**Background**
Households that heat with a stove buy split logs several times a year and burn the driest first. They want an outdoor firewood shelter: an open-fronted, roofed store that stands on paving close behind the house, against a wall or a stout fence that may be drilled. The maker is a small garden joinery with the usual woodworking and spraying equipment. It can buy in metalwork, plastics, rubber, glass, textiles and general hardware.

**Goals**
- Keep three lots of wood apart, at least 0.1 m³ each, and let each be reached from the front.
- Take logs 250 to 400 mm long.
- Let air reach the wood from below, from the sides and from behind. No gap beside or under the logs may exceed 20 mm, or kindling falls through.
- Keep roof water off the wall behind and out of the opening, and drop it at least 50 mm outside the sides.
- Let snow and leaves slide off: roof pitch at least 30°.

**Constraints**
- Volume: 400 a year.
- Size: at most 1,250 mm wide and 2,000 mm high, and at most 650 mm out from the wall.
- Mass: at most 80 kg empty, so that two people can place it.
- Each lot weighs up to 90 kg, evenly spread. Its support may sag 4 mm at most when newly loaded.
- A leaning stack may push on a side or the back with 200 N at one spot.
- Snow: 1 kN/m² on plan.
- It must not tip when empty, either under a 200 N forward pull on the highest support for the logs or in a 25 m/s wind.
- Only the feet may come within 90 mm of the ground.
- It stands outdoors all year, with a ten-year life if the finish is renewed.

**Design reasoning**

**What the wood and weather ask**

A lot of 90 kg is 883 N, so I size every level for 1,000 N. Snow on a roof of 1.11 by 0.56 m gives 625 N. The third load is sideways: 200 N from a leaning stack on one board. The fourth is tipping, which a tall, shallow store resists badly.

**Three lots: shelves, not columns**

Three columns side by side would need only one floor. In an 800 mm opening with two 18 mm dividers, each is 255 mm wide, and 0.1 m³ must be stacked 0.1 / (0.255 × 0.45) = 0.87 m high behind an open front. Across the full 800 mm the same lot is only 0.28 m high and less likely to fall out. I stack the lots instead, with a floor at 205 mm and shelves at 640 and 1,065 mm. The bays are 800 mm wide and 450 mm deep. The lower two are 390 and 380 mm high at their lowest places. The top one is 414 mm high under the collar tie but 320 mm under the wall plates, so it holds at least 0.8 × 0.45 × 0.32 = 0.115 m³.

Left wholly open, a shelf would let even its bottom logs slide out. A guard therefore crosses the front of each bay: a 160 × 18 mm pine board, screwed to the posts with its top 180 mm above the deck. A higher one would hold more of the 280 mm stack, but the middle bay has only 205 mm left above its guard for a log and a hand, and the top bay 130 mm in its corners. A push of 200 N at mid-span gives 200 × 855 / 4 / 8,640 = 4.9 MPa in a guard.

**Which way the roof falls**

A roof falling backward wets the wall, and one falling forward drips across the opening. A single slope falling sideways would work, but at 30° one side wall stands 910 × tan 30° = 525 mm above the other. That adds timber and wind area and sends all the water to one side. Two slopes with the gable facing forward rise only 343 mm from wall to ridge at 37°, and the open triangle in front lets damp air out.

**Stopping it from tipping**

I estimate 73 kg empty, with the centre of gravity 241 mm behind the front edge of the feet. That resists 173 Nm. The 200 N pull at 1,045 mm makes 209 Nm, so the shelter would fall. Wind from behind is worse: 390 Pa × 1.4 m² × 1.3 = 710 N at about 0.87 m, or 620 Nm. Ballast over the middle of the feet would have to weigh (620 − 173) / 0.215 = 2,080 N, about 210 kg.

So the wall holds it. Two 6 × 120 coach screws pass between back boards and through the rear collar tie at 1,527 mm. Each takes about 150 N in the wind. Its 30 mm washer bears on some 360 mm² of board, 0.4 MPa. Wind along the wall makes about 420 Nm against 73 × 9.81 × 0.455 = 326 Nm, which leaves some 60 N across the two screws. Nylon spacers 10 mm long keep the rear roof screws off the wall. The legs still carry all the weight.

**Getting the logs' weight into the ground**

Deck boards are 70 × 21 mm pine at 82 mm pitch, four to a level, with a 55 × 40 mm rail in front and another behind. A board takes 82/450 of the load, 182 N. Over 757 mm between bearing centres it sags 5 × 182 × 757³ / (384 × 9,000 × 54,000) = 2.1 mm.

The boards lie in rebated bearers along each side. Cleats under the boards would be simpler, but to hold two dowels 40 mm apart they would be about 60 mm deep and reach 81 mm below the shelf top, against the bearer's 45 mm. That height would be lost from the bay beneath. The bearer therefore rises 60 mm above the deck as a kerb, and its two 10 mm dowels at each end enter the post above the rail joint. With 500 N on a bearer, 40 mm inside its dowels, each dowel carries 125 N down and 250 N across, 280 N together.

The floor bearer needs no dowels, as it lies on tongues of the legs. The posts stand on the legs' shoulders, so screws only hold the parts together. If all 4,300 N of logs, snow and shelter came down through the posts, each shoulder would see 1,080 N on 37 × 45 mm, 0.65 MPa. The legs are oak because they touch wet ground; the rest of the sawn timber is pressure-treated pine.

**Walls that breathe and keep it square**

A plywood back would brace well but shut out the air. I use upright boards with 8 mm gaps and a pair of screws at each level, so that the pairs resist sway. The corner boards have one screw at each level and three in the post. The side slats are 70 × 18 mm with 12 mm gaps, clamped at shelf height by an outer belt rail. A 200 N push at mid-span gives 200 × 425 / 4 / 3,780 = 5.6 MPa in a slat and 200 × 477 / 4 / 5,400 = 4.4 MPa in a back board.

**A roof that may leak on top**

Pine boards need room to swell, so bare boards would leak at every joint. I let one EPDM sheet keep the water out, glued over 15 mm boards and across the ridge without a joint. Pine strips 12 mm thick shade it, 4 mm clear so that water runs away beneath them. Each strip screw passes through a rubber pad squeezed from 5 to 4 mm.

The boards rest on a ridge bar and two wall plates, bevelled to the slope. Each gable is two rafters halved together at the peak, with a collar tie against spreading. Folded 0.6 mm galvanised trims cover the rafters' top edges, and a ridge cap with folded-down ends covers the peak.

**Making 400 a year**

No mould or die pays at this number. Timber is planed or moulded stock, sawn to stops and drilled in jigs, so each piece keeps one section where it can. The router cuts the half laps, rebates, leg shoulders and post housings. Sheet metal is laser-cut and folded, which asks for one thickness and a 1 mm inside radius. The membrane is knife-cut from the roll. Paint or stain goes on before assembly.

Stainless screws, oak dowels, rubber pads, washers and spacers are bought. A small pale disc on the back wall is also routed from board.

**Order of assembly**

1. Build each side flat: posts, top rail and shelf bearers on glued dowels, then base board, floor bearer, slats, belt rails and legs.
2. Join the sides with the rails and aprons, then screw down the decks.
3. Fit the wall plates, back boards and disc.
4. Hang the rear gable, fit the gable board and ridge bar, then hang the front gable.
5. Fix roof boards, membrane, padded strips, trims and ridge cap, in that order, then screw the guards to the posts.
6. Level the shelter on site and screw it to the wall.

**Check against the brief**

- Three lots of 0.1 m³, reached from the front: met as drawn, 0.115 m³ or more each, all open in front above the guards. Reach past the guards is still to be tried.
- Logs to 400 mm: met, 450 mm deep, and 428 mm at the disc.
- Air, with gaps up to 20 mm: met between boards, at 8 to 12 mm. Under the guards 20 mm leaves nothing for shrinkage or fitting, so the guards must be set lower.
- Roof water: met at the sides, where the membrane drips 62 mm outside the belt rails, their outermost part, against 50 mm asked. The rear trim stands only 9 mm off the wall, so spill over its face is to be tested. Spill over the front trim lands 28 mm ahead of the guards; whether wind carries it into the opening is not shown and needs the same test.
- Pitch of 30°: met, 37°.
- Size: met, 1,112 of 1,250 mm wide, 1,800 of 2,000 mm high and 575 of 650 mm out from the wall.
- Mass of 80 kg: estimated at 73 kg, to be weighed.
- Sag of 4 mm: met by calculation, 2.1 mm when new. Creep over a season is to be tested.
- Strength at 90 kg a level: missed by calculation. The bearer's ledge bends across the grain, pine's weak direction, at about 0.3 MPa, and only 0.4 × 0.65 / 1.3 = 0.2 MPa is allowed outdoors. It must be made thicker or carried by a steel angle, and each level is then to be tested.
- Push of 200 N: the slats and back boards hold by calculation, at about 5.6 MPa against 18 × 0.65 / 1.3 = 9 MPa for C18 pine, the grade to be ordered. Sway of the open front is to be tested.
- Snow: to be tested on a finished roof.
- Tipping: the timber side holds by calculation, with 0.4 MPa under the washers against 2.2 × 0.7 / 1.3 = 1.2 MPa. The plug in the owner's wall is to be tested, and unanchored the shelter fails.
- Ground clearance of 90 mm: met, 110 mm.
- Ten years outdoors: to be tested.

Some weak spots stay open. The roof reaches only about 45 mm past the posts and 28 mm past the guards, so driving rain wets the log ends; it should use more of the 75 mm of depth still free. The slats stand on the base boards and the rear collar tie has a flat top, and both places hold water; they need sloped tops if the timber is to last ten years. The corner boards hide the rear leg screws and need access holes, so that a rotted leg can be changed. There are also many screws to drive.

I don't accept the loose rows above the guards: a log that slips off there from the upper shelf falls over a metre, onto a foot or a child. Holding the whole stack back is therefore still missed. Before release each bay needs a bar that closes the space above its guard yet lifts away when logs are taken out, and bars and guards must be tried on full bays of short and long logs. The model lacks these bars.

design.py (build123d, millimetres) builds the pieces and their assembly, and ends with product, the parts list, where each made piece names the folder of its shop programs.

FILE: design.py
"""Gabled firewood shelter: a pine frame with three bays, slatted sides and a metal-trimmed roof."""
from collections import namedtuple
from math import cos, radians, sin, tan

from build123d import *


# Frame
WIDTH, DEPTH = 910, 450
POST = 55
FOOT = 110  # ground clearance
WALL_TOP = 1385
LEVELS = (205, 640, 1065)  # tops of the floor and the two shelves
RAIL_H = 40
CLAD = 18  # thickness of slats, base boards, back boards and guards
EASE = 2  # radius on the long edges of planed stock
PLAY, FIT = 1, 0.5
JOINT, RAIL_DOWEL_Z = 12.5, (-9, 9)  # a screw to one side of a rail's centre, two dowels to the other
OPENING, BAY = WIDTH - 2 * POST, DEPTH - 2 * POST
POST_X, POST_Y = (WIDTH - POST) / 2, (DEPTH - POST) / 2
CORE = POST - CLAD  # width of the framing behind the slats
RAIL_Z = [z - RAIL_H / 2 for z in LEVELS]
APRON_H, APRON_T = LEVELS[0] - RAIL_H - PLAY - FOOT, 40
APRON_Z = FOOT + APRON_H / 2

# Sides, decks and legs
SLAT_W, SLAT_PITCH = 70, 82
SLAT_Y = [(k - 1.5) * SLAT_PITCH for k in range(4)]  # the deck boards lie at the same pitch
INSET = 10  # legs, base boards and belt rails stop short of the corners
SIDE_L = DEPTH - 2 * INSET
BASE_H, BELT_T, TOP_RAIL_H = 110, 15, 50
BASE_R = 8  # the base board's top corners follow its routed housing
BASE_Z, BASE_TOP = FOOT + BASE_H / 2, FOOT + BASE_H
TOP_RAIL_Z, TOP_DOWEL_Z = WALL_TOP - TOP_RAIL_H / 2, WALL_TOP - 30
DECK_T, BEARER_W, BEARER_H = 21, 80, 45
KERB = 60  # the bearers rise behind the slats
BEARER_DOWEL_Z = (0, 40)  # above the deck, clear of the rails' dowels and screws
LEG_D = 85
TONGUE_H, TONGUE_D = LEVELS[0] - BEARER_H - FOOT, INSET + LEG_D - POST  # the leg's tongue carries the floor bearer
TONGUE_SCREW_Z = FOOT + 14

# Roof: s runs down a slope from the apex, depths are square to the slope
PITCH, APEX = 37, 1798
SIN, COS, TAN = sin(radians(PITCH)), cos(radians(PITCH)), tan(radians(PITCH))
RAFTER_T, RAFTER_H, RAFTER_L = 45, 95, 696
LAP_SKEW = 90 - 2 * PITCH  # the rafters are halved together at the peak
LAP_SIN, LAP_COS = sin(radians(LAP_SKEW)), cos(radians(LAP_SKEW))
LAP_L = RAFTER_H / LAP_COS
ROOF_D = DEPTH + CLAD  # between the rafters
TIE_H, TIE_Z = 95, 1527
TIE_NIB = 3  # the tips of the mitres are blunted, or they would splinter
TIE_SCREW_S = (270, 310)
UPSTAND = 4  # rafters above the strips
STRIPS, STRIP_L, STRIP_W, STRIP_T, STRIP_S, STRIP_PITCH = 6, 680, 70, 12, 17, 77
DRAIN, PAD_D, PAD_T = 4, 16, 5  # rubber pads, squeezed by a fifth, seal the strips' screws and hold the strips off the membrane
MEMBRANE_END, MEMBRANE_T, MEMBRANE_UP, MEMBRANE_R = 682, 1, 19, 16  # bent over the ridge; its edges turn up behind the trims' lips
SARKS, SARK_L, SARK_W, SARK_T, SARK_S = 3, 640, 150, 15, 28  # roof boards under the membrane, with room to swell
SARK_Y, STRIP_Y = ([(k - (n - 1) / 2) * pitch for k in range(n)] for n, pitch in ((SARKS, ROOF_D / SARKS), (STRIPS, STRIP_PITCH)))
SARK_MID, STRIP_MID = SARK_S + SARK_L / 2, STRIP_S + STRIP_L / 2
SARK_TOP = UPSTAND + STRIP_T + DRAIN + MEMBRANE_T
SOFFIT = SARK_TOP + SARK_T
SOFFIT_Z = APEX - SOFFIT / COS
RIDGE_W, RIDGE_Z, PLATE_W = 70, 1685, 70  # ridge bar and wall plates are cut from bevelled mouldings
RIDGE_SCREW_Z, PEAK_SCREW_Z = 1705, 1744
EAVE_SCREW_S, EAVE_DOWEL_S, EAVE_DEPTH, RIDGE_DOWEL_Z = 548, 578, 54, 1728  # gables to plates and ridge bar, under the trims

# Back wall
BACK_W, BACK_PITCH, CORNER_W = 100, 108, 120  # the wider corner boards lap the posts; all joints are even air gaps
BACK_X = [(k + 0.5) * BACK_PITCH for k in range(4)]
CORNER_X = BACK_X[3] + (CORNER_W - BACK_W) / 2
BACK_FOOT, BACK_APEX = FOOT + 5, SOFFIT_Z - PLAY
GABLE_H, GABLE_Z = 160, 1668
GUARD_H, GUARD_GAP = GABLE_H, 20  # a guard across the front of each bay, of the gable board's stock, and the gap under it
DISC_D, DISC_T, DISC_Z = 50, 22, 1405

# Galvanised sheet
SHEET, BEND_R, CORNER_R = 0.6, 1, 2
TRIM_FACE, TRIM_W, TRIM_LIP = 60, RAFTER_T + MEMBRANE_T + 2 * PLAY, 7
TRIM_END = RAFTER_L - PLAY  # wood backs the cut edge at the eave
TRIM_START = 5  # the trims meet either side of the peak screw, and back the cover
TRIM_SCREW_S, TRIM_SCREW_DEPTH = 600, 28
CAP_W, COVER_NIB, COVER_RELIEF, COVER_PLAY = 80, 14, 1.5, 1.5
CAP_L = ROOF_D + 2 * (RAFTER_T + SHEET + COVER_PLAY)  # between the peak covers, which their screws spring in onto the trims
CAP_Z = APEX + SHEET / COS

# Fasteners: diameter, length
FRAME_SCREW, TIE_SCREW, LEG_SCREW = (6, 120), (6, 140), (5, 90)
BELT_SCREW, CLAD_SCREW, DECK_SCREW, DISC_SCREW = (4, 65), (4, 50), (4, 40), (4, 35)
TRIM_SCREW, TRIM_HOLE = (4.8, 38), 5.5
DOWEL, RAIL_DOWEL, GLUE = (10, 60), (8, 50), 0.1  # set in waterproof glue
GABLE_PIN = (DOWEL[1] - CLAD) / 2  # length of a dowel in a rafter; the rear ones also pass through the back wall
# Against tipping, two coach screws pass from inside between the back boards and through the rear collar tie, into a wall or fence
WALL_SCREW, WALL_SCREW_HEAD = (6, 120), (10, 4)  # DIN 571; across flats, height
WASHER, SPACER = (30, 6.4, 1.5), (12, 6.4, 10)  # outside, bore, length
PILOT = {4: 2.8, 4.8: 3.3, 5: 3.5, 6: 4}
# Cladding and deck screws; those into the rear rails, posts and gable frame stand 5 d from any edge and need no pilot
END_GAP, SLAT_PAIR, BACK_PAIR = 28, (-15, 15), (-25, 25)
ON_POST_Z, ON_TIE_Z, ON_RAFTER_DEPTH, ON_RIDGE_S, ON_PLATE_S = (300, 830, 1300), 1500, 68, 58, 563
SLAT_SCREW_Z, DECK_SCREW_X = (BASE_TOP + END_GAP, WALL_TOP - END_GAP), OPENING / 2 - PLAY - END_GAP

X, Y, Z = Vector(1, 0, 0), Vector(0, 1, 0), Vector(0, 0, 1)
BOTH = (-1, 1)
Bore = namedtuple("Bore", "at along d depth countersink", defaults=[0])


def clearance(screw, at, along, depth, sunk=True):
    return Bore(at, along, screw[0] + 0.5, depth, 2 * screw[0] * sunk)


def pilot(screw, at, along, grip):
    """Pilot hole for a screw that has passed through `grip` of other pieces; past 12 drill diameters the screw cuts its own way."""
    d = PILOT[screw[0]]
    return Bore(at, along, d, min(screw[1] - grip + PLAY, 12 * d))


def socket(at, along, dowel=DOWEL, depth=None):
    return Bore(at, along, dowel[0] + GLUE, depth or dowel[1] / 2 + PLAY)


def facing(at, along):
    """Place of a hole or fastener that enters at a point."""
    return Plane(at, z_dir=-along).location


def on_slope(s, depth):
    """x and z of a point of the right slope."""
    return s * COS - depth * SIN, APEX - s * SIN - depth * COS


def drill(holes):
    for hole in holes:
        with Locations(facing(hole.at, hole.along)):
            if hole.countersink:
                CounterSinkHole(hole.d / 2, hole.countersink / 2, hole.depth, counter_sink_angle=90)
            else:
                Hole(hole.d / 2, hole.depth)


def timber(size, grain, holes=(), mitres=()):
    """Planed stock about the origin; uprights stand on z = 0. A mitre is a point and the normal toward the offcut."""
    with BuildPart() as piece:
        Box(*size, align=(Align.CENTER, Align.CENTER, Align.MIN if grain == Axis.Z else Align.CENTER))
        fillet(piece.edges().filter_by(grain), EASE)
        for at, normal in mitres:
            split(bisect_by=Plane(at, z_dir=normal), keep=Keep.BOTTOM)
        drill(holes)
    return piece.part


def moulding(outline, length, holes):
    """A bevelled strip along y, from its x-z outline."""
    with BuildPart() as piece:
        with BuildSketch(Plane.XZ):
            Polygon(*outline, align=None)
        extrude(amount=length / 2, both=True)
        drill(holes)
    return piece.part


# Posts and legs: +x is outside; hand 1 has the side wall toward +y, hand -1 toward -y
def leg_screw_hole(hand):
    return clearance(LEG_SCREW, (-CLAD / 2, -hand * POST / 2, APRON_H / 2), hand * Y, POST)


def post_holes(hand):
    return [*[socket((-POST / 2, -hand * JOINT, z + n - FOOT), X, RAIL_DOWEL) for z in RAIL_Z for n in RAIL_DOWEL_Z],
            *[clearance(FRAME_SCREW, (-POST / 2, hand * JOINT, z - FOOT), X, POST, sunk=False) for z in RAIL_Z],
            *[socket((-POST / 2, hand * (APRON_T - POST) / 2, APRON_H / 2 + e * JOINT), X, RAIL_DOWEL) for e in BOTH],
            *[socket((-CLAD / 2, hand * POST / 2, z + n - FOOT), -hand * Y) for z in LEVELS[1:] for n in BEARER_DOWEL_Z],
            *[socket((-CLAD / 2, hand * POST / 2, TOP_DOWEL_Z + n - FOOT), -hand * Y, RAIL_DOWEL) for n in RAIL_DOWEL_Z], leg_screw_hole(hand)]


def make_post(hand=1):
    with BuildPart() as post:
        add(timber((POST, POST, WALL_TOP - FOOT), Axis.Z, post_holes(hand)))
        with BuildSketch(Plane.YZ.offset(POST / 2)):  # housing for the base board
            with Locations((hand * POST_Y, 0)):
                RectangleRounded(SIDE_L + 2 * FIT, 2 * (BASE_H + FIT), BASE_R)
        extrude(amount=-CLAD, mode=Mode.SUBTRACT)
    return post.part


def leg_holes(hand):
    return [pilot(LEG_SCREW, (-CLAD / 2, hand * (LEG_D / 2 - TONGUE_D), APRON_Z), hand * Y, POST),
            pilot(CLAD_SCREW, (POST / 2 - CLAD, hand * (LEG_D - TONGUE_D) / 2, TONGUE_SCREW_Z), -X, CLAD)]


def make_leg(hand=1):
    with BuildPart() as leg:
        add(timber((POST, LEG_D, FOOT + TONGUE_H), Axis.Z))
        with BuildSketch(Plane.XY.offset(FOOT)):  # shoulders under the post and the base board
            Rectangle(POST, LEG_D)
            with Locations((-CLAD / 2, hand * (LEG_D - TONGUE_D) / 2)):
                Rectangle(CORE, TONGUE_D, mode=Mode.SUBTRACT)
        extrude(amount=TONGUE_H, mode=Mode.SUBTRACT)
        drill(leg_holes(hand))
    return leg.part


# Side walls: +x is outside
def slat_pilots(x, z):
    return [pilot(CLAD_SCREW, (x, y + n, z), -X, CLAD) for y in SLAT_Y for n in SLAT_PAIR]


BASE_FRAME_HOLES = [clearance(FRAME_SCREW, (CLAD / 2, e * (POST_Y - JOINT), RAIL_Z[0] - BASE_Z), -X, CLAD) for e in BOTH]
BASE_HOLES = [clearance(CLAD_SCREW, (CLAD / 2, e * y, z - BASE_Z), -X, CLAD) for e in BOTH
              for y, z in ((SLAT_Y[2], RAIL_Z[0]), ((BAY - TONGUE_D) / 2, TONGUE_SCREW_Z))]
BELT_FRAME_HOLES = [clearance(FRAME_SCREW, (BELT_T / 2, e * (POST_Y - JOINT), 0), -X, BELT_T) for e in BOTH]
BELT_HOLES = [clearance(BELT_SCREW, (BELT_T / 2, y, 0), -X, BELT_T) for y in SLAT_Y]
SLAT_HOLES = [clearance(BELT_SCREW, (CLAD / 2, 0, z - BASE_TOP), -X, CLAD, sunk=False) for z in RAIL_Z[1:]]
SLAT_END_HOLES = [clearance(CLAD_SCREW, (CLAD / 2, n, z - BASE_TOP), -X, CLAD) for n in SLAT_PAIR for z in SLAT_SCREW_Z]
TOP_RAIL_SOCKETS = [socket((0, e * BAY / 2, TOP_DOWEL_Z + n - TOP_RAIL_Z), -e * Y, RAIL_DOWEL) for e in BOTH for n in RAIL_DOWEL_Z]
TOP_RAIL_HOLES = [clearance(LEG_SCREW, (0, e * SLAT_PITCH, -TOP_RAIL_H / 2), Z, TOP_RAIL_H) for e in BOTH]
TOP_RAIL_PILOTS = slat_pilots(CORE / 2, SLAT_SCREW_Z[1] - TOP_RAIL_Z)
BEARER_X = (WIDTH - BEARER_W) / 2 - CLAD
LEDGE_HOLES = [pilot(DECK_SCREW, (DECK_SCREW_X - BEARER_X, y, -DECK_T), -Z, DECK_T) for y in SLAT_Y]
BEARER_SOCKETS = [socket(((BEARER_W - CORE) / 2, e * BAY / 2, z), -e * Y) for e in BOTH for z in BEARER_DOWEL_Z]
SHELF_BEARER_HOLES = [*LEDGE_HOLES, *BEARER_SOCKETS, *[pilot(BELT_SCREW, (BEARER_W / 2, y, -RAIL_H / 2), -X, BELT_T + CLAD) for y in SLAT_Y]]
FLOOR_BEARER_HOLES = [*LEDGE_HOLES, *[pilot(CLAD_SCREW, (BEARER_W / 2, y, -RAIL_H / 2), -X, CLAD) for y in SLAT_Y[1:3]],
                      *slat_pilots(BEARER_W / 2, SLAT_SCREW_Z[0] - LEVELS[0])]


def make_base_board():
    with BuildPart() as board:
        add(timber((CLAD, SIDE_L, BASE_H), Axis.Y, BASE_FRAME_HOLES + BASE_HOLES))
        with BuildSketch(Plane.YZ) as outline:
            Rectangle(SIDE_L, BASE_H)
            fillet(outline.vertices().group_by(Axis.Y)[-1], BASE_R)
        extrude(amount=CLAD, both=True, mode=Mode.INTERSECT)
    return board.part


def make_belt_rail():
    return timber((BELT_T, SIDE_L, RAIL_H), Axis.Y, BELT_FRAME_HOLES + BELT_HOLES)


def make_slat():
    return timber((CLAD, SLAT_W, WALL_TOP - BASE_TOP), Axis.Z, SLAT_HOLES + SLAT_END_HOLES)


def make_top_rail():
    return timber((CORE, BAY, TOP_RAIL_H), Axis.Y, TOP_RAIL_SOCKETS + TOP_RAIL_HOLES + TOP_RAIL_PILOTS)


def make_shelf_bearer(holes=SHELF_BEARER_HOLES):  # dowelled into both posts
    with BuildPart() as bearer:
        with Locations((0, 0, (KERB - BEARER_H) / 2)):
            add(timber((BEARER_W, BAY, BEARER_H + KERB), Axis.Y))
        with Locations((BEARER_W / 2 - CORE, 0, -DECK_T)):  # rebate for the deck boards
            Box(BEARER_W, BAY, DECK_T + KERB, align=(Align.MAX, Align.CENTER, Align.MIN), mode=Mode.SUBTRACT)
        drill(holes)
    return bearer.part


def make_floor_bearer():  # lies on the tongues of the legs
    return make_shelf_bearer(FLOOR_BEARER_HOLES)


# Decks: two glued dowels carry each end of a rail, and a screw draws it to the post
RAIL_SOCKETS = [socket((e * OPENING / 2, -JOINT, z), -e * X, RAIL_DOWEL) for z in RAIL_DOWEL_Z for e in BOTH]
RAIL_HOLES = [pilot(FRAME_SCREW, (e * OPENING / 2, JOINT, 0), -e * X, POST) for e in BOTH]
APRON_SOCKETS = [socket((e * OPENING / 2, 0, z), -e * X, RAIL_DOWEL) for z in (-JOINT, JOINT) for e in BOTH]
DECK_HOLES = [clearance(DECK_SCREW, (e * DECK_SCREW_X, 0, DECK_T / 2), -Z, DECK_T) for e in BOTH]
GUARD_HOLES = [clearance(CLAD_SCREW, (e * POST_X, -CLAD / 2, n), Y, CLAD) for e in BOTH for n in BACK_PAIR]


def make_shelf_rail():
    return timber((OPENING, POST, RAIL_H), Axis.X, RAIL_SOCKETS + RAIL_HOLES)


def make_apron():
    return timber((OPENING, APRON_T, APRON_H), Axis.X, APRON_SOCKETS)


def make_deck_board():
    return timber((OPENING - 2 * PLAY, SLAT_W, DECK_T), Axis.X, DECK_HOLES)


def make_guard():  # screwed to the fronts of the posts
    return timber((WIDTH, CLAD, GUARD_H), Axis.X, GUARD_HOLES)


# Back wall: screwed to the frame from behind, and to the rear gable from inside; hand 1 is the right half
EAVE_SCREW_X, EAVE_SCREW_Z = on_slope(EAVE_SCREW_S, EAVE_DEPTH)
EAVE_DOWEL_X, EAVE_DOWEL_Z = on_slope(EAVE_DOWEL_S, EAVE_DEPTH)
GABLE_RISE, GABLE_FOOT = BACK_APEX - GABLE_Z, GABLE_Z - GABLE_H / 2
COLUMNS = [x + n for x in BACK_X for n in BACK_PAIR][:-1]
ON_FRAME = [(x, z) for x in COLUMNS for z in (BACK_FOOT + END_GAP, *RAIL_Z[1:])] + [(POST_X, z) for z in ON_POST_Z]
ON_GABLE = [(x, ON_TIE_Z) for x in COLUMNS[:4]] + [(x, APEX - ON_RAFTER_DEPTH / COS - x * TAN) for x in COLUMNS[1:3] + COLUMNS[4:]]


def back_holes(centre, width, hand=1):
    return [clearance(CLAD_SCREW, (hand * (x - centre), face * CLAD / 2, z - BACK_FOOT), -face * Y, CLAD)
            for face, points in ((1, ON_FRAME), (-1, ON_GABLE)) for x, z in points if abs(x - centre) < width / 2 and z < GABLE_FOOT]


def corner_holes(hand):
    eave_screw = (hand * (EAVE_SCREW_X - CORNER_X), CLAD / 2, EAVE_SCREW_Z - BACK_FOOT)
    eave_dowel = (hand * (EAVE_DOWEL_X - CORNER_X), CLAD / 2, EAVE_DOWEL_Z - BACK_FOOT)
    return [*back_holes(CORNER_X, CORNER_W, hand), clearance(FRAME_SCREW, eave_screw, -Y, CLAD, sunk=False), socket(eave_dowel, -Y, depth=CLAD)]


BACK_HOLES = back_holes(BACK_X[0], BACK_W)
DISC_BOARD_HOLES = [*BACK_HOLES, clearance(DISC_SCREW, (0, CLAD / 2, DISC_Z - BACK_FOOT), -Y, CLAD)]
GABLE_HOLES = [clearance(FRAME_SCREW, (0, CLAD / 2, RIDGE_SCREW_Z - GABLE_Z), -Y, CLAD, sunk=False),
               socket((0, CLAD / 2, RIDGE_DOWEL_Z - GABLE_Z), -Y, depth=CLAD),
               *[clearance(CLAD_SCREW, (e * x, -CLAD / 2, z - GABLE_Z), Y, CLAD) for e in BOTH for x, z in ON_GABLE if z > GABLE_FOOT]]
DISC_HOLES = [pilot(DISC_SCREW, (0, 0, 0), -Y, CLAD)]


def make_back_board(holes=BACK_HOLES):
    return timber((BACK_W, CLAD, GABLE_FOOT - PLAY - BACK_FOOT), Axis.Z, holes)


def make_disc_board():
    return make_back_board(DISC_BOARD_HOLES)


def raked_height(x):
    return BACK_APEX - x * TAN - BACK_FOOT


def raked_piece(x, width, hand, holes):
    return timber((width, CLAD, raked_height(0)), Axis.Z, holes, [((0, 0, raked_height(x)), (hand * SIN, 0, COS))])


def make_raked_board(hand=1):
    return raked_piece(BACK_X[2], BACK_W, hand, back_holes(BACK_X[2], BACK_W, hand))


def make_corner_board(hand=1):
    return raked_piece(CORNER_X, CORNER_W, hand, corner_holes(hand))


def gable_piece(size, rise, holes):
    """A level board mitred to both slopes, which meet `rise` above its centre."""
    return timber(size, Axis.X, holes, [((0, 0, rise), (e * SIN, 0, COS)) for e in BOTH])


def make_gable_board():
    return gable_piece((WIDTH, CLAD, GABLE_H), GABLE_RISE, GABLE_HOLES)


def make_disc():  # routed from a board, as a slice of end grain would split
    with BuildPart() as disc:
        with BuildSketch(Plane.XZ):
            Circle(DISC_D / 2)
        extrude(amount=DISC_T)
        drill(DISC_HOLES)
    return disc.part


# Roof frame: each gable sits on three dowels, and three screws draw it to the plates and the ridge bar
# A rafter's origin is the apex, with x down the slope; it is drilled to fit either way round
def under_peak(z):
    return (APEX - z) * SIN, -RAFTER_T / 2, (z - APEX) * COS


def roof_pilots(s, side, origin, shift):
    """One row of the roof boards' screws, in a piece whose origin lies at x, z."""
    x, z = on_slope(s, SOFFIT)
    return [pilot(CLAD_SCREW, (side * x - origin[0], y + shift, z - origin[1]), Vector(-side * SIN, 0, -COS), SARK_T) for y in SARK_Y]


def gable_sockets(x, z, rear=1):
    return [socket((x, e * DEPTH / 2, z), -e * Y, depth=DOWEL[1] - GABLE_PIN - CLAD * (e == rear) + PLAY) for e in BOTH]


def plate_holes(hand):
    return [*[pilot(LEG_SCREW, (CORE / 2, e * SLAT_PITCH, 0), Z, TOP_RAIL_H) for e in BOTH],
            *[pilot(FRAME_SCREW, (EAVE_SCREW_X - OPENING / 2, e * DEPTH / 2, EAVE_SCREW_Z - WALL_TOP), -e * Y, RAFTER_T) for e in BOTH],
            *gable_sockets(EAVE_DOWEL_X - OPENING / 2, EAVE_DOWEL_Z - WALL_TOP, hand),
            *roof_pilots(ON_PLATE_S, 1, (OPENING / 2, WALL_TOP), hand * CLAD / 2)]


RAFTER_TIE_HOLES = [clearance(TIE_SCREW, (s, 0, 0), -Z, RAFTER_H / 2 + PLAY) for s in TIE_SCREW_S]

RAFTER_HOLES = [
    *[clearance(TIE_SCREW, (s, 0, -RAFTER_H), Z, RAFTER_H / 2 + PLAY, sunk=False) for s in TIE_SCREW_S],
    *[clearance(FRAME_SCREW, (EAVE_SCREW_S, e * RAFTER_T / 2, -EAVE_DEPTH), -e * Y, RAFTER_T / 2 + PLAY) for e in BOTH],
    socket((EAVE_DOWEL_S, -RAFTER_T / 2, -EAVE_DEPTH), Y, depth=RAFTER_T),
    socket(under_peak(RIDGE_DOWEL_Z), Y, depth=RAFTER_T / 2),
    *[Bore((TRIM_SCREW_S, e * RAFTER_T / 2, -TRIM_SCREW_DEPTH), -e * Y, PILOT[TRIM_SCREW[0]], RAFTER_T / 2 + PLAY) for e in BOTH],
    clearance(FRAME_SCREW, under_peak(RIDGE_SCREW_Z), Y, RAFTER_T / 2),
    Bore(under_peak(PEAK_SCREW_Z), Y, PILOT[TRIM_SCREW[0]], RAFTER_T / 2)]
TIE_RISE = APEX - RAFTER_H / COS - TIE_Z
TIE_L = 2 * (TIE_RISE + TIE_H / 2 - TIE_NIB) / TAN
TIE_HOLES = [pilot(TIE_SCREW, (e * x, 0, z - TIE_Z), Vector(-e * SIN, 0, -COS), RAFTER_H)
             for e in BOTH for x, z in [on_slope(s, RAFTER_H) for s in TIE_SCREW_S]]
REAR_TIE_HOLES = [*TIE_HOLES, *[clearance(WALL_SCREW, (e * BACK_PITCH, RAFTER_T / 2, 0), -Y, RAFTER_T, sunk=False) for e in BOTH]]

PLATE_SIDE = SOFFIT_Z - WIDTH / 2 * TAN - WALL_TOP
PLATE_OUTLINE = [(POST - PLATE_W, 0), (POST, 0), (POST, PLATE_SIDE), (POST - PLATE_W, PLATE_SIDE + PLATE_W * TAN)]
RIDGE_H = SOFFIT_Z - RIDGE_Z
RIDGE_SIDE = RIDGE_H - RIDGE_W / 2 * TAN
RIDGE_OUTLINE = [(-RIDGE_W / 2, 0), (RIDGE_W / 2, 0), (RIDGE_W / 2, RIDGE_SIDE), (0, RIDGE_H), (-RIDGE_W / 2, RIDGE_SIDE)]
RIDGE_HOLES = [*[pilot(FRAME_SCREW, (0, e * DEPTH / 2, RIDGE_SCREW_Z - RIDGE_Z), -e * Y, RAFTER_T) for e in BOTH],
               *gable_sockets(0, RIDGE_DOWEL_Z - RIDGE_Z), *[hole for e in BOTH for hole in roof_pilots(ON_RIDGE_S, e, (0, RIDGE_Z), CLAD / 2)]]


def make_rafter():
    with BuildPart() as rafter:
        with Locations((0, 0, -RAFTER_H / 2)):
            add(timber((2 * RAFTER_L, RAFTER_T, RAFTER_H), Axis.X))
        split(bisect_by=Plane((PLAY, 0, 0), z_dir=(-LAP_COS, 0, LAP_SIN)), keep=Keep.BOTTOM)
        with Locations(Pos(LAP_L, 0, 0) * Rot(0, LAP_SKEW, 0)):  # half lap
            Box(2 * LAP_L, RAFTER_T, 3 * RAFTER_H, align=(Align.MAX, Align.MIN, Align.CENTER), mode=Mode.SUBTRACT)
        drill(RAFTER_TIE_HOLES + RAFTER_HOLES)
    return rafter.part


def make_collar_tie(holes=TIE_HOLES):
    return gable_piece((TIE_L, RAFTER_T, TIE_H), TIE_RISE, holes)


def make_wall_plate(hand=1):
    return moulding(PLATE_OUTLINE, DEPTH, plate_holes(hand))


def make_ridge_bar():
    return moulding(RIDGE_OUTLINE, DEPTH, RIDGE_HOLES)


# Roof covering; the peak cover is a diamond with a blunt tip, in s and depth
FAR_S, FAR_DEPTH, BLUNT = -CAP_W * LAP_SIN, CAP_W * LAP_COS, 1 - COVER_NIB / CAP_W
COVER = [(CAP_W, BEND_R), (CAP_W + FAR_S * BLUNT, FAR_DEPTH * BLUNT), (CAP_W * BLUNT + FAR_S, FAR_DEPTH), (FAR_S, FAR_DEPTH), (COVER_RELIEF, BEND_R)]
COVER_HOLE_S, COVER_HOLE_DEPTH = (CAP_Z - PEAK_SCREW_Z) * SIN, (CAP_Z - PEAK_SCREW_Z) * COS
SARK_HOLES = [clearance(CLAD_SCREW, (s - SARK_MID, 0, SARK_T / 2), -Z, SARK_T) for s in (ON_RIDGE_S, ON_PLATE_S)]
MEMBRANE_S = (SARK_TOP + MEMBRANE_R) * TAN  # where its bend over the ridge ends
# The strips' screws cut their own way through the membrane and the roof boards
STRIP_HOLES = [clearance(CLAD_SCREW, (s - STRIP_MID, 0, STRIP_T / 2), -Z, STRIP_T) for s in (ON_RIDGE_S, ON_PLATE_S)]


def make_roof_board():
    return timber((SARK_L, SARK_W, SARK_T), Axis.X, SARK_HOLES)


def make_membrane():
    """One sheet for both slopes, of which one lies along x; its upturned edges are notched under the ridge cap."""
    start = Plane.YZ.offset(MEMBRANE_S)
    with BuildPart() as membrane:
        with BuildSketch(start):
            with Locations((0, MEMBRANE_UP - SARK_TOP)):
                RectangleRounded(ROOF_D, 2 * MEMBRANE_UP, 2 * MEMBRANE_T)
                RectangleRounded(ROOF_D - 2 * MEMBRANE_T, 2 * (MEMBRANE_UP - MEMBRANE_T), MEMBRANE_T, mode=Mode.SUBTRACT)
                Rectangle(ROOF_D, MEMBRANE_UP, align=(Align.CENTER, Align.MIN), mode=Mode.SUBTRACT)
        extrude(amount=MEMBRANE_END - MEMBRANE_S)
        with BuildSketch(start):
            with Locations((0, MEMBRANE_T / 2 - SARK_TOP)):
                Rectangle(ROOF_D - 4 * MEMBRANE_T, MEMBRANE_T)
        revolve(axis=Axis((MEMBRANE_S, 0, -SARK_TOP - MEMBRANE_R), -Y), revolution_arc=PITCH)
        mirror(about=Plane((0, 0, 0), z_dir=(COS, 0, SIN)))
    return membrane.part


def make_roof_strip():
    return timber((STRIP_L, STRIP_W, STRIP_T), Axis.X, STRIP_HOLES)


def make_trim(hand=1):
    """A channel over a rafter; hand 1 has its face toward -y."""
    inside = [(0, -TRIM_FACE), (0, 0), (TRIM_W, 0), (TRIM_W, -TRIM_LIP)]
    outside = [(TRIM_W + SHEET, -TRIM_LIP), (TRIM_W + SHEET, SHEET), (-SHEET, SHEET), (-SHEET, -TRIM_FACE)]
    with BuildPart() as trim:
        with BuildSketch(Plane.YZ.offset(TRIM_START)) as section:
            Polygon(*[(hand * y, z) for y, z in (inside + outside)[::hand]], align=None)
            fillet(section.vertices().group_by(Axis.Y)[-2], BEND_R)
            fillet(section.vertices().group_by(Axis.Y)[-1], BEND_R + SHEET)
        extrude(amount=TRIM_END - TRIM_START, dir=X)
        fillet(trim.edges().filter_by(Axis.Y).group_by(Axis.Z)[0].sort_by(Axis.X)[-1], CORNER_R)
        with Locations(Pos(TRIM_START, 0, -BEND_R) * Rot(0, -PITCH, 0)):  # plumb cut at the peak
            Box(TRIM_FACE, 3 * TRIM_W, 2 * TRIM_FACE, align=(Align.MAX, Align.CENTER, Align.MAX), mode=Mode.SUBTRACT)
        drill([Bore((TRIM_SCREW_S, 0, -TRIM_SCREW_DEPTH), Y, TRIM_HOLE, 2 * SHEET)])
    return trim.part


def make_ridge_cap():
    """One flange lies along x; a peak cover is folded down from each of its ends."""
    end = CAP_L / 2 - BEND_R
    with BuildPart() as cap:
        with BuildSketch(Plane.XZ):
            with BuildLine():
                FilletPolyline((CAP_W, 0), (0, 0), (FAR_S, -FAR_DEPTH), radius=BEND_R)
                offset(amount=SHEET, side=Side.RIGHT, kind=Kind.INTERSECTION)
            make_face()
        extrude(amount=end, dir=-Y)
        with BuildSketch(Plane.XZ.offset(end)):
            with Locations((COVER_RELIEF, 0)):
                Rectangle(CAP_W - COVER_RELIEF, SHEET, align=Align.MIN)
        revolve(axis=Axis((0, -end, -BEND_R), X), revolution_arc=90)
        with BuildSketch(Plane.XZ.offset(CAP_L / 2)):
            Polygon(*[(s, -depth) for s, depth in COVER[::-1]], align=None)
            with Locations((COVER_HOLE_S, -COVER_HOLE_DEPTH)):
                Circle(TRIM_HOLE / 2, mode=Mode.SUBTRACT)
        extrude(amount=SHEET, dir=-Y)
        mirror(about=Plane.XZ)
    return cap.part


# Standard parts
def turned(outline):
    with BuildPart() as piece:
        with BuildSketch(Plane.XZ):
            Polygon(*outline, align=None)
        revolve(axis=Axis.Z)
    return piece.part


def make_wood_screw(d, length):
    return turned([(0, 0), (0, -length), (d / 2, 1.2 * d - length), (d / 2, -d / 2), (d, 0)])


def make_pan_screw(d, length):
    return turned([(0, 0.8 * d), (0, -length), (d / 2, 0.8 * d - length), (d / 2, 0), (0.95 * d, 0), (0.95 * d, 0.5 * d), (0.6 * d, 0.8 * d)])


def make_coach_screw(d, length):
    across, height = WALL_SCREW_HEAD
    with BuildPart() as screw:
        add(turned([(0, 0), (0, -length), (d / 2, 1.2 * d - length), (d / 2, 0)]))
        with BuildSketch():
            RegularPolygon(across / 2, 6, major_radius=False)
        extrude(amount=height)
    return screw.part


def make_ring(outside, bore, length):
    return turned([(bore / 2, 0), (outside / 2, 0), (outside / 2, length), (bore / 2, length)])


def make_dowel(d, length):  # fluted
    with BuildPart() as dowel:
        Cylinder(d / 2, length)
        chamfer(dowel.edges().filter_by(GeomType.CIRCLE), 0.15 * d)
    return dowel.part


# Places
TURNS = [Rot(0, 0, 0), Rot(0, 0, 180)]  # right, then left; front, then rear


def pairs(points):
    return [turn * Pos(*point) for turn in TURNS for point in points]


def seats(places, holes):
    return [place * facing(hole.at, hole.along) for place in places for hole in holes]


def at(places, piece):
    return [place * piece for place in places]


if __name__ == "__main__":
    legs = pairs([(POST_X, e * (SIDE_L - LEG_D) / 2, 0) for e in BOTH])
    posts_a, posts_b = pairs([(POST_X, -POST_Y, FOOT)]), pairs([(POST_X, POST_Y, FOOT)])
    bases = pairs([((WIDTH - CLAD) / 2, 0, BASE_Z)])
    slats = pairs([((WIDTH - CLAD) / 2, y, BASE_TOP) for y in SLAT_Y])
    belts = pairs([((WIDTH + BELT_T) / 2, 0, z) for z in RAIL_Z[1:]])
    top_rails = pairs([((OPENING + CORE) / 2, 0, TOP_RAIL_Z)])
    bearers = pairs([(BEARER_X, 0, z) for z in LEVELS[1:]])
    rails, aprons = pairs([(0, -POST_Y, z) for z in RAIL_Z]), pairs([(0, (APRON_T - DEPTH) / 2, APRON_Z)])
    decks = [Pos(0, y, z - DECK_T / 2) for z in LEVELS for y in SLAT_Y]
    guards = [Pos(0, -(DEPTH + CLAD) / 2, z + GUARD_GAP + GUARD_H / 2) for z in LEVELS]
    plates = pairs([(OPENING / 2, 0, WALL_TOP)])
    back = Pos(0, (DEPTH + CLAD) / 2, BACK_FOOT)

    roof, slope = Pos(0, CLAD / 2, 0), Pos(0, 0, APEX) * Rot(0, PITCH, 0)
    slopes = [roof * turn * slope for turn in TURNS]
    gables = [roof * place for place in pairs([(0, -(ROOF_D + RAFTER_T) / 2, 0)])]
    rafters = [gable * turn * slope for gable in gables for turn in TURNS]

    def on_slopes(s, y_list, depth):
        return [place * Pos(s, y, -depth) for place in slopes for y in y_list]

    sarks, strips = on_slopes(SARK_MID, SARK_Y, SOFFIT - SARK_T / 2), on_slopes(STRIP_MID, STRIP_Y, UPSTAND + STRIP_T / 2)
    back_screws = [facing((e * x, DEPTH / 2 + CLAD, z), -Y) for e in BOTH for x, z in ON_FRAME]
    upper_screws = [facing((e * x, DEPTH / 2, z), Y) for e in BOTH for x, z in ON_GABLE]
    gable_screws = [gable * facing((x, -RAFTER_T / 2, z), Y) for gable in gables
                    for x, z in ((EAVE_SCREW_X, EAVE_SCREW_Z), (-EAVE_SCREW_X, EAVE_SCREW_Z), (0, RIDGE_SCREW_Z))]
    top_dowels = seats(top_rails, TOP_RAIL_SOCKETS)
    bearer_dowels = sorted(seats(bearers, BEARER_SOCKETS), key=lambda place: (place.position.X < 0, place.position.X * place.position.Y))
    rail_dowels = sorted(seats(rails, RAIL_SOCKETS) + seats(aprons, APRON_SOCKETS), key=lambda place: place.position.X)
    gable_dowels = [gable * facing((x, (RAFTER_T + DOWEL[1]) / 2 - GABLE_PIN, z), Y) for gable in gables
                    for x, z in ((EAVE_DOWEL_X, EAVE_DOWEL_Z), (-EAVE_DOWEL_X, EAVE_DOWEL_Z), (0, RIDGE_DOWEL_Z))]
    anchors = [facing((e * BACK_PITCH, DEPTH / 2, TIE_Z), Y) for e in BOTH]
    trim_x, trim_z = on_slope(TRIM_SCREW_S, TRIM_SCREW_DEPTH)
    trim_screws = [gable * facing((x, -RAFTER_T / 2 - grip, z), Y) for gable in gables
                   for x, z, grip in ((trim_x, trim_z, SHEET), (-trim_x, trim_z, SHEET), (0, PEAK_SCREW_Z, 2 * SHEET + COVER_PLAY))]

    rafter, leg_a, leg_b, dowel, rail_dowel = make_rafter(), make_leg(1), make_leg(-1), make_dowel(*DOWEL), make_dowel(*RAIL_DOWEL)
    frame_screw, leg_screw, clad_screw = (make_wood_screw(*size) for size in (FRAME_SCREW, LEG_SCREW, CLAD_SCREW))
    assembly = Compound(children=[
        *at(posts_a, make_post(1)),  # Post A
        *at(posts_b, make_post(-1)),  # Post B
        legs[0] * leg_a,  # Right front leg-1
        legs[1] * leg_b,  # Right rear leg-1
        legs[2] * leg_a,  # Left rear leg-1
        legs[3] * leg_b,  # Left front leg-1
        *at(bases, make_base_board()),  # Base board
        *at(belts, make_belt_rail()),  # Belt rail
        *at(top_rails, make_top_rail()),  # Top rail
        *at(slats, make_slat()),  # Slat
        *at(pairs([(BEARER_X, 0, LEVELS[0])]), make_floor_bearer()),  # Floor bearer
        *at(bearers, make_shelf_bearer()),  # Shelf bearer
        *at(aprons, make_apron()),  # Apron
        *at(rails, make_shelf_rail()),  # Shelf rail
        *at(decks, make_deck_board()),  # Deck board
        *at(guards, make_guard()),  # Guard
        *at([back * Pos(x, 0, 0) for x in (-BACK_X[1], -BACK_X[0], BACK_X[1])], make_back_board()),  # Back board
        back * Pos(BACK_X[0], 0, 0) * make_disc_board(),  # Disc board-1
        back * Pos(BACK_X[2], 0, 0) * make_raked_board(1),  # Right raked board-1
        back * Pos(-BACK_X[2], 0, 0) * make_raked_board(-1),  # Left raked board-1
        back * Pos(CORNER_X, 0, 0) * make_corner_board(1),  # Right corner board-1
        back * Pos(-CORNER_X, 0, 0) * make_corner_board(-1),  # Left corner board-1
        back * Pos(0, 0, GABLE_Z - BACK_FOOT) * make_gable_board(),  # Gable board-1
        Pos(BACK_X[0], DEPTH / 2, DISC_Z) * make_disc(),  # Disc-1
        plates[0] * make_wall_plate(1),  # Right wall plate-1
        plates[1] * make_wall_plate(-1),  # Left wall plate-1
        Pos(0, 0, RIDGE_Z) * make_ridge_bar(),  # Ridge bar-1
        *at(rafters[:2], rafter),  # Front rafter
        *at(rafters[2:], rafter),  # Rear rafter
        gables[0] * Pos(0, 0, TIE_Z) * make_collar_tie(),  # Front collar tie-1
        gables[1] * Pos(0, 0, TIE_Z) * make_collar_tie(REAR_TIE_HOLES),  # Rear collar tie-1
        *at(sarks, make_roof_board()),  # Roof board
        slopes[0] * make_membrane(),  # Membrane-1
        *at(strips, make_roof_strip()),  # Roof strip
        *at(on_slopes(0, [-ROOF_D / 2 - RAFTER_T], 0), make_trim(1)),  # Trim A
        *at(on_slopes(0, [ROOF_D / 2 + RAFTER_T], 0), make_trim(-1)),  # Trim B
        Pos(0, 0, CAP_Z - APEX) * slopes[1] * make_ridge_cap(),  # Ridge cap-1
        *at(top_dowels, rail_dowel),  # Top dowel
        *at(bearer_dowels, dowel),  # Bearer dowel
        *at(gable_dowels, dowel),  # Gable dowel
        *at(rail_dowels, rail_dowel),  # Rail dowel
        *at(seats(bases, BASE_FRAME_HOLES), frame_screw),  # Floor screw
        *at(seats(belts, BELT_FRAME_HOLES), frame_screw),  # Shelf screw
        *at(gable_screws, frame_screw),  # Gable screw
        *at(seats(rafters, RAFTER_TIE_HOLES), make_wood_screw(*TIE_SCREW)),  # Tie screw
        *at(seats(posts_a, [leg_screw_hole(1)]) + seats(posts_b, [leg_screw_hole(-1)]), leg_screw),  # Leg screw
        *at(seats(top_rails, TOP_RAIL_HOLES), leg_screw),  # Plate screw
        *at(seats(belts, BELT_HOLES), make_wood_screw(*BELT_SCREW)),  # Belt screw
        *at(seats(bases, BASE_HOLES), clad_screw),  # Base screw
        facing((BACK_X[0], DEPTH / 2 + CLAD, DISC_Z), -Y) * make_wood_screw(*DISC_SCREW),  # Disc screw-1
        *at(trim_screws, make_pan_screw(*TRIM_SCREW)),  # Trim screw
        *at(seats(slats, SLAT_END_HOLES), clad_screw),  # Slat screw
        *at(seats(decks, DECK_HOLES), make_wood_screw(*DECK_SCREW)),  # Deck screw
        *at(seats(guards, GUARD_HOLES), clad_screw),  # Guard screw
        *at(back_screws, clad_screw),  # Back screw
        *at(upper_screws, clad_screw),  # Upper screw
        *at(seats(sarks, SARK_HOLES), clad_screw),  # Roof screw
        *at(seats(strips, STRIP_HOLES), clad_screw),  # Strip screw
        *at(seats(strips, STRIP_HOLES), Pos(0, 0, -STRIP_T - DRAIN) * make_ring(PAD_D, CLAD_SCREW[0], PAD_T)),  # Sealing pad
        *at(anchors, Pos(0, 0, WASHER[2]) * make_coach_screw(*WALL_SCREW)),  # Wall screw
        *at(anchors, make_ring(*WASHER)),  # Wall washer
        *at(anchors, Pos(0, 0, -CLAD - RAFTER_T - SPACER[2]) * make_ring(*SPACER)),  # Wall spacer
    ])

    def both(*names):
        return [f"{side} {name}" for name in names for side in ("Right", "Left")]

    raked = both("raked board", "corner board")

    finishes = {  # the pine is bought pressure-treated
        "white paint": ["Post A", "Post B", "Base board", "Belt rail", "Top rail", "Slat", "Floor bearer", "Shelf bearer", "Apron",
                        "Shelf rail", "Deck board", "Guard", "Front rafter", "Front collar tie", "Roof strip"],
        "mahogany": [  # pine with a red-brown stain
            "Back board", "Disc board", *raked, "Gable board", *both("wall plate"), "Ridge bar", "Roof board",
            "Rear rafter", "Rear collar tie"],
        "pine": ["Disc"]}
    screws = {"Floor": FRAME_SCREW, "Shelf": FRAME_SCREW, "Gable": FRAME_SCREW, "Tie": TIE_SCREW, "Leg": LEG_SCREW, "Plate": LEG_SCREW,
              "Belt": BELT_SCREW, "Deck": DECK_SCREW, "Disc": DISC_SCREW,
              **dict.fromkeys(("Base", "Slat", "Guard", "Back", "Upper", "Roof", "Strip"), CLAD_SCREW)}
    white_heads = ("Floor", "Shelf", "Belt", "Base", "Slat", "Deck", "Guard", "Strip")  # bought with white-coated heads
    normals = [Vector(SIN, 0, COS), Vector(-SIN, 0, COS)]

    def made(name, material, finish, like=None):
        return {"folder": (like or name).lower().removeprefix("front ").replace(" ", "_"), "material": material, "finish": finish}

    def stainless(size, painted=False):
        return {"bought": size, "material": "stainless steel 304", "finish": "white paint" if painted else "stainless steel"}

    def lot(name, count=1, k=0):
        """The k-th run of `count` copies."""
        return [f"{name}-{k * count + n + 1}" for n in range(count)]

    def put(names, way, travel=60):
        return {"put": names, "from": list(way), "travel": travel}

    def named(name, places):
        return dict(zip(lot(name, len(places)), places))

    def glued(name, dowels, *members):
        """Each dowel is glued into the nearest copy of each set of members."""
        return [[copy, min(places, key=lambda member: (places[member].position - seat.position).length), "glue"]
                for copy, seat in named(name, dowels).items() for places in members]

    def side_wall(name, k):
        out, on = X * (1 - 2 * k), Y * (1 - 2 * k)
        return {"group": f"{name} side", "steps": [
            {"put": lot("Post A", 1, k)}, put(lot("Top dowel", 2, 2 * k) + lot("Bearer dowel", 4, 2 * k), on),
            put(lot("Top rail", 1, k) + lot("Shelf bearer", 2, k), on), put(lot("Top dowel", 2, 2 * k + 1) + lot("Bearer dowel", 4, 2 * k + 1), on),
            put(lot("Post B", 1, k), on), put(lot("Base board", 1, k), out), put(lot("Floor bearer", 1, k), -out),
            put(lot("Slat", 4, k), out), put(lot("Slat screw", 16, k), out),
            put(lot("Belt rail", 2, k), out), put(lot("Belt screw", 8, k), out, 70),
            put([f"{name} front leg-1", f"{name} rear leg-1"], -Z), put(lot("Base screw", 4, k), out),
            put(lot("Leg screw", 1, k), -on, 100), put(lot("Leg screw", 1, k + 2), on, 100)]}

    def gable_frame(name, k):
        return {"group": f"{name} gable", "steps": [
            {"put": [f"{name} rafter-2"]}, put([f"{name} rafter-1"], Y * (2 * k - 1)), put([f"{name} collar tie-1"], -Z, 100),
            put(lot("Tie screw", 2, 2 * k), normals[k], 150), put(lot("Tie screw", 2, 2 * k + 1), normals[1 - k], 150)]}

    def on_both_slopes(*layers):
        return [put(lot(name, count, k), normals[k], 70) for k in (0, 1) for name, count in layers]

    def padded_strip(n):
        normal = normals[n // STRIPS]
        return [{"group": f"Strip {n + 1}", "steps": [{"put": lot("Roof strip", 1, n)}, put(lot("Sealing pad", 2, n), -normal)]},
                put([f"@Strip {n + 1}"], normal), put(lot("Strip screw", 2, n), normal, 70)]

    posts = {**named("Post A", posts_a), **named("Post B", posts_b)}
    roof_bars = {"Right wall plate-1": plates[0], "Left wall plate-1": plates[1], "Ridge bar-1": Pos(0, 0, RIDGE_Z)}
    dowelled_rafters = [f"{name} rafter-{n}" for name in ("Front", "Rear") for n in (1, 2, 2)]

    product = {
        "name": "Gabled firewood shelter",
        "yearly": 400,
        "pieces": {
            **{name: made(name, "pine", finish) for finish, names in finishes.items() for name in names},
            **{name: made(name, "oak", "oak") for name in both("front leg")},
            "Right rear leg": made("Right rear leg", "oak", "oak", like="Left front leg"),
            "Left rear leg": made("Left rear leg", "oak", "oak", like="Right front leg"),
            **{name: made(name, "galvanised steel DX51D", "zinc steel") for name in ("Trim A", "Trim B", "Ridge cap")},
            "Membrane": made("Membrane", "rubber EPDM", "black rubber"),
            **{f"{name} dowel": {"bought": "wood dowel %g x %g, oak, fluted" % size, "material": "oak", "finish": "oak"}
               for name, size in (("Top", RAIL_DOWEL), ("Bearer", DOWEL), ("Gable", DOWEL), ("Rail", RAIL_DOWEL))},
            **{f"{name} screw": stainless("WOOD %gx%g" % size, name in white_heads) for name, size in screws.items()},
            "Trim screw": stainless("TAPPING %gx%g" % TRIM_SCREW),
            "Sealing pad": {"bought": f"self-adhesive EPDM washer {CLAD_SCREW[0]} x {PAD_D} x {PAD_T}", "material": "rubber EPDM", "finish": "black rubber"},
            "Wall screw": stainless("coach screw DIN 571 %g x %g, stainless, with its wall plug" % WALL_SCREW),
            "Wall washer": stainless(f"penny washer M6, {WASHER[0]} x {WASHER[2]}, stainless"),
            "Wall spacer": {"bought": "round spacer M6 x {2}, bore {1}, outside {0}, nylon".format(*SPACER), "material": "PA6", "finish": "black plastic"}},
        "bodies": {"shelter": []},
        "joins": [
            *glued("Top dowel", top_dowels, posts, named("Top rail", top_rails)),
            *glued("Bearer dowel", bearer_dowels, posts, named("Shelf bearer", bearers)),
            *glued("Rail dowel", rail_dowels, posts, {**named("Shelf rail", rails), **named("Apron", aprons)}),
            *glued("Gable dowel", gable_dowels, roof_bars), *[[*pair, "glue"] for pair in zip(lot("Gable dowel", 6), dowelled_rafters)],
            *[["Membrane-1", copy, "glue"] for copy in lot("Roof board", 2 * SARKS) + lot("Front rafter", 2) + lot("Rear rafter", 2)],
            *[[pad, strip, "glue"] for n, strip in enumerate(lot("Roof strip", 2 * STRIPS)) for pad in lot("Sealing pad", 2, n)]],
        "order": [
            side_wall("Left", 1), {"put": ["@Left side"]},
            put(lot("Rail dowel", 16), X), put(lot("Apron", 2), X), put(lot("Shelf rail", 6), X),
            put(lot("Floor screw", 2, 1) + lot("Shelf screw", 4, 1), -X, 130), put(lot("Rail dowel", 16, 1), X),
            side_wall("Right", 0), put(["@Right side"], X, 100), put(lot("Floor screw", 2) + lot("Shelf screw", 4), X, 130),
            {"put": lot("Deck board", 12), "path": [[0, 0, 100], [0, -DEPTH, 0]]}, put(lot("Deck screw", 2 * len(decks)), Z),
            put([f"{name}-1" for name in both("wall plate")], Z), put(lot("Plate screw", 4), -Z, 100), put(["Gable dowel-4", "Gable dowel-5"], Y),
            put(lot("Back board", 3) + lot("Disc board") + [f"{name}-1" for name in raked], Y),
            put(lot("Back screw", len(back_screws)), Y), put(lot("Disc"), -Y), put(lot("Disc screw"), Y),
            gable_frame("Rear", 1), put(["@Rear gable"], Y), put(["Gable screw-4", "Gable screw-5"], Y, 130),
            put(lot("Gable board"), -Y), put(lot("Upper screw", len(upper_screws)), -Y),
            put(["Gable dowel-6"], -Y), put(lot("Ridge bar"), -Y), put(["Gable screw-6"], Y, 130), put(lot("Gable dowel", 3), -Y),
            gable_frame("Front", 0), put(["@Front gable"], -Y), put(lot("Gable screw", 3), -Y, 130),
            *on_both_slopes(("Roof board", SARKS), ("Roof screw", 2 * SARKS)), put(lot("Membrane"), Z, 100),
            *[step for n in range(2 * STRIPS) for step in padded_strip(n)],
            *on_both_slopes(("Trim A", 1), ("Trim B", 1)), put(["Trim screw-1", "Trim screw-2"], -Y), put(["Trim screw-4", "Trim screw-5"], Y),
            put(lot("Ridge cap"), Z, 110), put(["Trim screw-3"], -Y), put(["Trim screw-6"], Y),
            put(lot("Guard", len(guards)), -Y), put(lot("Guard screw", len(guards) * len(GUARD_HOLES)), -Y),
            put(lot("Wall spacer", 2), Y), put(lot("Wall washer", 2), -Y),
            {"put": lot("Wall screw", 2), "path": [[0, -130, 0], [0, 0, -TIE_H], [0, -DEPTH, 0]]}],
        "stands": False, "mounted": lot("Wall screw", 2) + lot("Wall spacer", 2),  # the legs bear the weight; the wall only stops it tipping
        "carries": [*[{"on": lot("Deck board", 4, k) + [f"Shelf rail-{k + 1}", f"Shelf rail-{k + 4}"], "newtons": 1000} for k in range(3)],
                    {"on": lot("Roof strip", 2 * STRIPS), "newtons": 625}],  # logs in each bay, and snow
        "spec": {"size": [1112, 620, 1800],  # the depth includes the wall screws
                 "loads": [{"on": "Shelf rail-3", "newtons": 200, "way": [0, -1, 0]}]},  # a pull at the upper shelf
    }
